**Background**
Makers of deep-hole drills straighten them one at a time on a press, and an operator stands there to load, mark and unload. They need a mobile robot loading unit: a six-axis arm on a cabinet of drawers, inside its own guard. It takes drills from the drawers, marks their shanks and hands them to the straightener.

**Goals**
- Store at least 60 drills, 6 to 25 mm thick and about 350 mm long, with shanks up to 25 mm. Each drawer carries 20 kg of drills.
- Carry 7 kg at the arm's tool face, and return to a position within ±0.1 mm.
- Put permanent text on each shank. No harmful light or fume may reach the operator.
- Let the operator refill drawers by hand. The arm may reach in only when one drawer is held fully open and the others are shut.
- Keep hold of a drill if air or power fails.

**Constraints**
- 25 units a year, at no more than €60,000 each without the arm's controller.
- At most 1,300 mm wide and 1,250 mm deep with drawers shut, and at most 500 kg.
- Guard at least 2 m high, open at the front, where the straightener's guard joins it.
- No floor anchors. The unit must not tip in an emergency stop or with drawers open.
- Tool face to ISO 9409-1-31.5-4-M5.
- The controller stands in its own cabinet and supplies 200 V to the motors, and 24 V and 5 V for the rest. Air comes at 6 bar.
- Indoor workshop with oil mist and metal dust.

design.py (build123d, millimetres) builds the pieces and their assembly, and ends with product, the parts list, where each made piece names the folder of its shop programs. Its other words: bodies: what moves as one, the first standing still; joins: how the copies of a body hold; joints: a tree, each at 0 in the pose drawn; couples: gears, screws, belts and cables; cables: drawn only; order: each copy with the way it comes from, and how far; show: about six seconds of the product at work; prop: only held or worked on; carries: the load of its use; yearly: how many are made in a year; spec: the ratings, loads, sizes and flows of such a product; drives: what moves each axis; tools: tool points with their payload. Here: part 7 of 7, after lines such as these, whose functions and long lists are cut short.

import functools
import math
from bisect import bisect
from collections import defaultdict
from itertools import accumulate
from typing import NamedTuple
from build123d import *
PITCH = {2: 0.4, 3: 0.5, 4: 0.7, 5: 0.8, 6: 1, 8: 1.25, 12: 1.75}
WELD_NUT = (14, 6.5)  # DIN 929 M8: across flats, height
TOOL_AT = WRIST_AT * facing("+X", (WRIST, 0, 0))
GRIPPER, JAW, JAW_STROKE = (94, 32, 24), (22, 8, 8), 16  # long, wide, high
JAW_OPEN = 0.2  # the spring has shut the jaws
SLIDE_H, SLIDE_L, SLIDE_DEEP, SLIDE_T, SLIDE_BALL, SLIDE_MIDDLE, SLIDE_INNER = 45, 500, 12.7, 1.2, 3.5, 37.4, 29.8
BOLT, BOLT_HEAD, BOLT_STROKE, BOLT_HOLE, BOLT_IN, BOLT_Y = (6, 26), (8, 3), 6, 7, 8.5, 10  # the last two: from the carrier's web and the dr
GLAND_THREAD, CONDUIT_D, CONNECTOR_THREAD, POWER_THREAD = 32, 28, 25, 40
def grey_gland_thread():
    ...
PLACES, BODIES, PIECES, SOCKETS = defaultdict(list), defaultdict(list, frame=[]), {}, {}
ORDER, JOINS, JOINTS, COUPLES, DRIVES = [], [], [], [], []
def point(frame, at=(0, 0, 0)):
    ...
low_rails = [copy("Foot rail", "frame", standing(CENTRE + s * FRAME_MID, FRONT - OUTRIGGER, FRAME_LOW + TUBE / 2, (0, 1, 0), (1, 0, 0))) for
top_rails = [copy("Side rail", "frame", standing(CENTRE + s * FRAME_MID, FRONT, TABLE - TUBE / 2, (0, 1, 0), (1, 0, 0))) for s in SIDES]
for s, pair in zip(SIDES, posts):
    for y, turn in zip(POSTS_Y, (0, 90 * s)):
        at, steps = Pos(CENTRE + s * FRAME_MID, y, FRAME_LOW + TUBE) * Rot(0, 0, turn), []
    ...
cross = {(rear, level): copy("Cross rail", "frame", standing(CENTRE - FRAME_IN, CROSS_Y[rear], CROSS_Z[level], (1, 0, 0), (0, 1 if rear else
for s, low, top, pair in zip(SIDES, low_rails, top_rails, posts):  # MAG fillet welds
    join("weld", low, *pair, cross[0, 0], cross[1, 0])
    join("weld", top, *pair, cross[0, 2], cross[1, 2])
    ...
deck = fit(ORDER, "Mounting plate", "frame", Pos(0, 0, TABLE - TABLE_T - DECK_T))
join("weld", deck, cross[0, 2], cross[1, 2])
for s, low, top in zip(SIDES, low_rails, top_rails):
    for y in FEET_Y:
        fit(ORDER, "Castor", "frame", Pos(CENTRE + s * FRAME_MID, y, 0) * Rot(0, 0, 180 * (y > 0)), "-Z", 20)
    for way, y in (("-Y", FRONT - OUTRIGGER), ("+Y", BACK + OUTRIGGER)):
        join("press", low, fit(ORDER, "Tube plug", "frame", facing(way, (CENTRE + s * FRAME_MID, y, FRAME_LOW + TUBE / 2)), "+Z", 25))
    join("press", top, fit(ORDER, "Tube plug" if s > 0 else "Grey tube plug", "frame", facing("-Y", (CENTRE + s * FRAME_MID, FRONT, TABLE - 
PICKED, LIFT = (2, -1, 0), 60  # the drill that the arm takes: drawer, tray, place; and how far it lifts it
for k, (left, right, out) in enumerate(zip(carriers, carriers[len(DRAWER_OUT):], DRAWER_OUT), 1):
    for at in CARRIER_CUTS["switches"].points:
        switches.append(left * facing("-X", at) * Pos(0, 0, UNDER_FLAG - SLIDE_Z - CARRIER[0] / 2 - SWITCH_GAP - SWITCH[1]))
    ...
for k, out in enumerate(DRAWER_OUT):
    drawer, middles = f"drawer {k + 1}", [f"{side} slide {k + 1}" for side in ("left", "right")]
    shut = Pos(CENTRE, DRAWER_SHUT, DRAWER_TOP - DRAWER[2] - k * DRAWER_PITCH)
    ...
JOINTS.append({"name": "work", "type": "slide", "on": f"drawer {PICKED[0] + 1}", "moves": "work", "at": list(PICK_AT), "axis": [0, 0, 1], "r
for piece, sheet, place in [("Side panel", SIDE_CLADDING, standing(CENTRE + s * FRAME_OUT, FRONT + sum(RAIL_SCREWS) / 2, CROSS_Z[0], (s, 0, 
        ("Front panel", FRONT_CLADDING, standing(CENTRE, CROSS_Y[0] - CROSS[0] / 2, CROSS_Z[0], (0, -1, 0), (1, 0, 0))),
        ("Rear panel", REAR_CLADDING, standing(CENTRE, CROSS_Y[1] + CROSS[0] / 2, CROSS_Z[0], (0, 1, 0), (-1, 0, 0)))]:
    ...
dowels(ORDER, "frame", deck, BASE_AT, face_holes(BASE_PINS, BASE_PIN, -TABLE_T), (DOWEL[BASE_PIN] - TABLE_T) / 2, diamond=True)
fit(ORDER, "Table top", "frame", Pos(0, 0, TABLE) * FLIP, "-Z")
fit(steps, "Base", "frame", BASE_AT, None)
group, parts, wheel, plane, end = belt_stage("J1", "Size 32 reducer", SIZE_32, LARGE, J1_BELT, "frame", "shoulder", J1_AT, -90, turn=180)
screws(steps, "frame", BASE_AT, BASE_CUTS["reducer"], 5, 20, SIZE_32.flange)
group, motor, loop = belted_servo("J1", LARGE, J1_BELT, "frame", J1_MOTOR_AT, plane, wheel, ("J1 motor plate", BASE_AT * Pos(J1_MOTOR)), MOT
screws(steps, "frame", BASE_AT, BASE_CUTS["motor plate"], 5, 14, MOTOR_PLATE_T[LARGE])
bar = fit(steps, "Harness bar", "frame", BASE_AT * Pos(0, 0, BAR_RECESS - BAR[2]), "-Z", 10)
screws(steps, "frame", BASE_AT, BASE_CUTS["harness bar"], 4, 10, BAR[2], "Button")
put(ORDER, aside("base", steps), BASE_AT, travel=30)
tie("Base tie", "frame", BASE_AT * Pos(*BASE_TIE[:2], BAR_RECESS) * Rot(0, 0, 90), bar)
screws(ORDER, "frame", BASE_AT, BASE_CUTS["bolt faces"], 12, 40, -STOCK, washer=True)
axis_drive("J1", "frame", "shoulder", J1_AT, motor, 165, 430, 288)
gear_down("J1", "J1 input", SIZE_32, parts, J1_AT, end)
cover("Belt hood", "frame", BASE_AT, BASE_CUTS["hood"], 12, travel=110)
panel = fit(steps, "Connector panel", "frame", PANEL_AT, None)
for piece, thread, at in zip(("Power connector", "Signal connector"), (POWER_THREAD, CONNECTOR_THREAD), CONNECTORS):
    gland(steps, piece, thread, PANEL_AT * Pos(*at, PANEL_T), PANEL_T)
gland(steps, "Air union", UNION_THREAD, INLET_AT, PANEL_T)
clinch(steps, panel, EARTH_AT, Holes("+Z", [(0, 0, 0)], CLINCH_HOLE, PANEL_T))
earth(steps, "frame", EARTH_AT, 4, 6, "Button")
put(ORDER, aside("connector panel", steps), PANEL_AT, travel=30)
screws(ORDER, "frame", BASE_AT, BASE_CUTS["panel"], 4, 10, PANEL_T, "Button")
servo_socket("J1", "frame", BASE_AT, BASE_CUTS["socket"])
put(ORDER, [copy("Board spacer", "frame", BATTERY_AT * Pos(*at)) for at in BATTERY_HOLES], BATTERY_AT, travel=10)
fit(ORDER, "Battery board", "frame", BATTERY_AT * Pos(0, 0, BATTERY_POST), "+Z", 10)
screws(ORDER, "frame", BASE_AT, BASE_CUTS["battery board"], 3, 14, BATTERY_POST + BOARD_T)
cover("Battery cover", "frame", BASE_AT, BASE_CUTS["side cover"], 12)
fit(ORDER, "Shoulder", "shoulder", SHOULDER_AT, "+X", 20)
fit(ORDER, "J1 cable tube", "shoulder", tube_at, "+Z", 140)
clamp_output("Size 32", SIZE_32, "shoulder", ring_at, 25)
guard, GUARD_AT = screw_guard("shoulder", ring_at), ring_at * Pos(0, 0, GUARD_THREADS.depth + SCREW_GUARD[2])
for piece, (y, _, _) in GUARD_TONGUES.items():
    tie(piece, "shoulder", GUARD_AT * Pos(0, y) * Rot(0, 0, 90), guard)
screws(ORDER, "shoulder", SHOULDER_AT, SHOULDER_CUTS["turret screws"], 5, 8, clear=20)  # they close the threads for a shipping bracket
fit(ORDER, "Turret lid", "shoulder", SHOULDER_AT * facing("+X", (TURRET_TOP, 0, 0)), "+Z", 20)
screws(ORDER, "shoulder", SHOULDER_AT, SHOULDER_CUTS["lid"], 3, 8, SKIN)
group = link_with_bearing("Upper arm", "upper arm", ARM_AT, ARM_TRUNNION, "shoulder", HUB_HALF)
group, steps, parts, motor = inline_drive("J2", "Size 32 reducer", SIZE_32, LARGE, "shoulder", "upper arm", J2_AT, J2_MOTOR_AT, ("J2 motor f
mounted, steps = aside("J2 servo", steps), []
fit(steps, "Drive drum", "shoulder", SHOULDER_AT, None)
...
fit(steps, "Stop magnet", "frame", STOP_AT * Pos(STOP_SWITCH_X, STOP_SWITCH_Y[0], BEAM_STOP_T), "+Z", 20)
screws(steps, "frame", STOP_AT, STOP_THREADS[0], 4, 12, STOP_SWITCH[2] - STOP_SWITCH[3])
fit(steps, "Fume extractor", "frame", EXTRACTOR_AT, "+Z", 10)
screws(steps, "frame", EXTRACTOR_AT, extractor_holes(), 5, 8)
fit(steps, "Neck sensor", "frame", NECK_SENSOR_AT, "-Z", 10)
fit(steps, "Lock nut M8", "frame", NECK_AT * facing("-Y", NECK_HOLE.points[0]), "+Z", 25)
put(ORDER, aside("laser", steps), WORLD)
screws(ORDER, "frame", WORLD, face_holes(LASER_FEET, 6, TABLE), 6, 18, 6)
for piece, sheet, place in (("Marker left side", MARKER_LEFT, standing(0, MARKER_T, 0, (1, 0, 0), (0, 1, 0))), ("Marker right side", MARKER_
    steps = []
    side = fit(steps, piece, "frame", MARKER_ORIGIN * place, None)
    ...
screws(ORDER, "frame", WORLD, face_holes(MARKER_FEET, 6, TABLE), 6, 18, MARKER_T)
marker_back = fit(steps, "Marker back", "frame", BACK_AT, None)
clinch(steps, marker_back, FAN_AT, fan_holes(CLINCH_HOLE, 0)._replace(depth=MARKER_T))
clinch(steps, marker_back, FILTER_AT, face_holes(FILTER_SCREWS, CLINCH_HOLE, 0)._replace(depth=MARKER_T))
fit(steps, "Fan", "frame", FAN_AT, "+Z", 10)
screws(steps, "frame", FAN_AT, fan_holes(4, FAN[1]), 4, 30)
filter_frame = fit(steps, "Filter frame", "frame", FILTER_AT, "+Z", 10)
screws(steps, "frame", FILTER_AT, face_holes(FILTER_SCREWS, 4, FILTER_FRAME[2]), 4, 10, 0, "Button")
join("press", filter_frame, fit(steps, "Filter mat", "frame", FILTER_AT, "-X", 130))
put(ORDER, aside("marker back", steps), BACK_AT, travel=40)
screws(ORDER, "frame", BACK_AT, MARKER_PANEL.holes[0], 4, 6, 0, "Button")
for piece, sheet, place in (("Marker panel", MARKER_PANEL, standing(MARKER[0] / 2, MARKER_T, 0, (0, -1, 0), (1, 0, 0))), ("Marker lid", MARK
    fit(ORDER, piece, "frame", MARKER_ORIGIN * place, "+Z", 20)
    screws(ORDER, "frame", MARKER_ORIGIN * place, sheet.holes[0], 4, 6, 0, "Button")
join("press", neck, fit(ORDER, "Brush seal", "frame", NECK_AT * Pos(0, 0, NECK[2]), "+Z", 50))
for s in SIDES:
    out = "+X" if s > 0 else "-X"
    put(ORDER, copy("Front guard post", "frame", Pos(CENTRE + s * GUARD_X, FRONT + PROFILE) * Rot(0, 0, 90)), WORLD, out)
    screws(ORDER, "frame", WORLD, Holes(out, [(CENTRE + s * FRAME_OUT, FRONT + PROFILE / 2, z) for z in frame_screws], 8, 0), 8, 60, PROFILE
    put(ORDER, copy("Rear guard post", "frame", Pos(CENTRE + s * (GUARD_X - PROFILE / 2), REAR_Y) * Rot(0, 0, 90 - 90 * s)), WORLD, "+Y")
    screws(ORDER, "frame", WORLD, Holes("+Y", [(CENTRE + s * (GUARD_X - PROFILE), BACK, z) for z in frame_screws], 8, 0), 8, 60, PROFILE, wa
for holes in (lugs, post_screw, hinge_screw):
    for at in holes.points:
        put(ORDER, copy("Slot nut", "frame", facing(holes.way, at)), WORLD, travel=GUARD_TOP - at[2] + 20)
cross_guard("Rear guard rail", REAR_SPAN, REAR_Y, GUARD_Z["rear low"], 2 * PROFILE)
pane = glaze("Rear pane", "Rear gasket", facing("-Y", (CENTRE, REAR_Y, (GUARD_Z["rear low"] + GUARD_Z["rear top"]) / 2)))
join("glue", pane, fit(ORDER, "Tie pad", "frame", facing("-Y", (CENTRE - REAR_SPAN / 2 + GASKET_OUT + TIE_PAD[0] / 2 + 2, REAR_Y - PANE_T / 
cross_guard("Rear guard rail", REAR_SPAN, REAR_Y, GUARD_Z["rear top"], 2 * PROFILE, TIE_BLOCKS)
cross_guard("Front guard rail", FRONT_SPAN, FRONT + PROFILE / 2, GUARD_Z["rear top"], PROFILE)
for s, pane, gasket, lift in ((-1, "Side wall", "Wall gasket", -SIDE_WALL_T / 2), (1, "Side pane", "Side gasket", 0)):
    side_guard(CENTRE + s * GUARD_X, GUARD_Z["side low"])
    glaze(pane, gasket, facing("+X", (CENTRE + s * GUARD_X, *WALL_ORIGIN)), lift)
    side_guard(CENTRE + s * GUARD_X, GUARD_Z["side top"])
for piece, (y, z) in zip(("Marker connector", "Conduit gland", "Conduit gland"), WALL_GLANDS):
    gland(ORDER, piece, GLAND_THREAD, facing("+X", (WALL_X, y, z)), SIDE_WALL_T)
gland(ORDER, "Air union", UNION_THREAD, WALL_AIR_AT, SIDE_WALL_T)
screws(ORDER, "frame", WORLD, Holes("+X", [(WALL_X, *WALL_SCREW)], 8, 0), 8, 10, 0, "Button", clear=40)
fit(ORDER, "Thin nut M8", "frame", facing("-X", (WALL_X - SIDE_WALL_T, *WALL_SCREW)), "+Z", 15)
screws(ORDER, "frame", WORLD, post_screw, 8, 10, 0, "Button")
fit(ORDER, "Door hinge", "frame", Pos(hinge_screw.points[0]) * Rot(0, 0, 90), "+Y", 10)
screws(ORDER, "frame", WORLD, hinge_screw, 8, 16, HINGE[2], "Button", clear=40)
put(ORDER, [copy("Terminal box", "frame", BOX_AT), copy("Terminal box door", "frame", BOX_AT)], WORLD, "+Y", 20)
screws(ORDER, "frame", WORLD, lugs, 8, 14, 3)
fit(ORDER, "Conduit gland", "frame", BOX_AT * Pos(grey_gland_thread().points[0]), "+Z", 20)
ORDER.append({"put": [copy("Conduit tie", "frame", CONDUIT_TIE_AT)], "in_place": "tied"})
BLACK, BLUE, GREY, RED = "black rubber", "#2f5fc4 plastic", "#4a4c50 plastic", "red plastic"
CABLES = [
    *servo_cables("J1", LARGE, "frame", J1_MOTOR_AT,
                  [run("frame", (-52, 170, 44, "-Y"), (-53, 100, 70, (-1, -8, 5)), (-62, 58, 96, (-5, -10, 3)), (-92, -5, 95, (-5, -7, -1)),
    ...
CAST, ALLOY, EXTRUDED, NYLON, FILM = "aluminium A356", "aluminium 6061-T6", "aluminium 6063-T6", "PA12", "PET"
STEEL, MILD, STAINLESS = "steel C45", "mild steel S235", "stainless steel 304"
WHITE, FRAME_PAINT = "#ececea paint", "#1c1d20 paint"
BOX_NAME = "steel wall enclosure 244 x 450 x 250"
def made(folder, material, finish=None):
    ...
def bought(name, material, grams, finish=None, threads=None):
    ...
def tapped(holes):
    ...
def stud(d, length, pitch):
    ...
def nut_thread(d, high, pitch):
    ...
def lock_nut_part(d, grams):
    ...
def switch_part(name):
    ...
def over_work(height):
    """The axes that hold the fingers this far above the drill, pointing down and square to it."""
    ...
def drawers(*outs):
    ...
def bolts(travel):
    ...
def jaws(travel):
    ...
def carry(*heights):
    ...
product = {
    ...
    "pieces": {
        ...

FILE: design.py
        "Purge filter": bought("light-tight breather filter M25 x 1.5, 10 micron, 15 m3/h", "aluminium", 45, "black paint", stud(CONNECTOR_THREAD, 11, 1.5)),
        "Fume extractor": bought("laser fume filter unit 24 V 30 W, 15 m3/h, with spark and light trap, H13 and carbon cartridge and flow switch", "steel", 1400, "light grey paint"),
        "Brush seal": bought("laser-tight brush seal for a 36 mm bore, two rows of black bristles in a rubber sleeve", "rubber EPDM", 16, BLACK),
        "Neck sensor": switch_part("diffuse optical sensor"),
        "Fan": bought("fan 120 x 25, 24 V 4 W, 150 m3/h", "PA6", 160, "black plastic"),
        "Filter frame": made("filter_frame", NYLON, "white plastic"),
        "Filter mat": bought("coarse polyester filter mat 8 mm, cut to 123 x 108", "PET", 3, "white plastic"),
        "Marker left side": made("marker_left_side", STAINLESS),
        "Marker right side": made("marker_right_side", STAINLESS),
        "Marker panel": made("marker_panel", STAINLESS),
        "Marker back": made("marker_back", STAINLESS),
        "Marker lid": made("marker_lid", STAINLESS),
        "Conduit gland": bought("conduit gland M32 for 28 mm conduit", "PA6", 40, GREY, stud(GLAND_THREAD, 11, 1.5)),
        "Marker gland": bought("conduit gland M32 for 28 mm conduit, light grey", "PA6", 40, "light grey plastic", stud(GLAND_THREAD, 11, 1.5)),
        "Marker connector": bought("keyed round connector M32 with conduit hood, 19 poles: supply 24 V 10 A, signals and a screened data insert", "PA6", 80, GREY, stud(GLAND_THREAD, 11, 1.5)),
        "Conduit tie": bought("nylon cable tie, 8 wide", "PA6", 2, "black plastic"),
        "Lock nut M32": lock_nut_part(GLAND_THREAD, 11),
        "Front guard post": made("front_guard_post", EXTRUDED),
        "Rear guard post": made("rear_guard_post", EXTRUDED),
        "Front guard rail": made("front_guard_rail", EXTRUDED),
        "Rear guard rail": made("rear_guard_rail", EXTRUDED),
        "Side guard rail": made("side_guard_rail", EXTRUDED),
        "Rear pane": bought("polycarbonate guard pane 6 mm, cut to size, rear bay", "PC", 9600, "clear"),
        "Side pane": bought("polycarbonate guard pane 6 mm, cut to size, side bay", "PC", 5000, "clear"),
        "Side wall": made("side_wall", "aluminium 5052-H32", "light grey paint"),
        "Rear gasket": bought("glazing strip for slot 10 and 6 mm panes, rear bay", "rubber EPDM", 600, BLACK),
        "Side gasket": bought("glazing strip for slot 10 and 6 mm panes, side bay", "rubber EPDM", 470, BLACK),
        "Wall gasket": bought("glazing strip for slot 10 and 2 mm panels", "rubber EPDM", 600, BLACK),
        "Terminal box": bought(BOX_NAME, "steel", 6000, "#9a9c9f paint", tapped(grey_gland_thread())),
        "Terminal box door": bought(BOX_NAME, "steel", 1500, "#9a9c9f paint"),
        "Door hinge": bought("lift-off hinge for 45 mm profile, the half with the pin", "zinc", 85, "light grey paint"),
        "Tie pad": bought("self-adhesive cable tie pad 20 x 28", "PA6", 3, "black plastic"),
        "Tie block": bought("cable tie block for slot 10", "PA6", 8, "black plastic"),
        "Slot nut": bought("slot nut M8 for slot 10", "steel", 15, "zinc steel", [{"male": False, "d": 8, "pitch": PITCH[8], "from": [0, 0, -1], "to": [0, 0, -11]}]),
        "Weld nut": bought("hexagon weld nut DIN 929 M8", "steel", 6, FRAME_PAINT, nut_thread(8, WELD_NUT[1], PITCH[8])),
        "Clinch nut": {"bought": "CLINCH M4", "material": "stainless steel 420"},  # hardened, the kind sold for stainless sheet
        "Washer M8": bought("large washer ISO 7093 M8", "steel", 6, "zinc steel"),
        "Washer M12": {"bought": "ISO7089 M12"},

        **PIECES,
    },
    "bodies": dict(BODIES),
    "joins": JOINS,
    "joints": JOINTS,
    "couples": COUPLES,
    "drives": DRIVES,
    "tools": [{"on": "Tool flange-1", "at": point(TOOL_AT), "payload_kg": 7}],
    "cables": CABLES,
    "order": ORDER,
    "show": [
        {"move": drawers(0, 0, SLIDE_L, 0), "seconds": 0.8},
        bolts(BOLT_STROKE),
        {"move": {"J3": 10, "J5": -10}, "seconds": 0.2},
        {"move": {"J1": over_work(0)["J1"], "J2": 10, "jaw 1": JAW_STROKE - JAW_OPEN}, "seconds": 1},
        {"move": over_work(400), "seconds": 0.6},
        {"move": over_work(LIFT), "seconds": 0.6},
        {"move": over_work(0), "seconds": 0.3},
        jaws(2.1),
        *carry(15, 30, 45, LIFT, 45, 30, 15, 0),
        jaws(JAW_STROKE - JAW_OPEN),
        {"move": over_work(LIFT), "seconds": 0.2},
        {"move": over_work(400), "seconds": 0.5},
        {"move": {"J1": 110, "J2": 10, "J3": -30, "J4": 90, "J5": -80, "J6": 360}, "seconds": 1.2},
        bolts(0),
    ],
    "carries": [{"on": ["Drawer-4"], "newtons": 200}],  # the drills in one drawer
    "spec": {"grams": 67000 + 370000, "volts": 200, "mates": [["Tool flange-1", "PCD 31.5"]],
             "flows": [{"of": "air", "bar": 6, "in": point(AIR_ELBOW_AT, (0, 0, 6)), "out": point(GRIPPER_AT, (0, 0, 3)), "bore": 2},
                       {"of": "air", "bar": 0, "in": point(PURGE_AT, (0, 0, 5)), "out": point(EXTRACTOR_AT, (0, 0, 10)), "bore": 16}]},
}
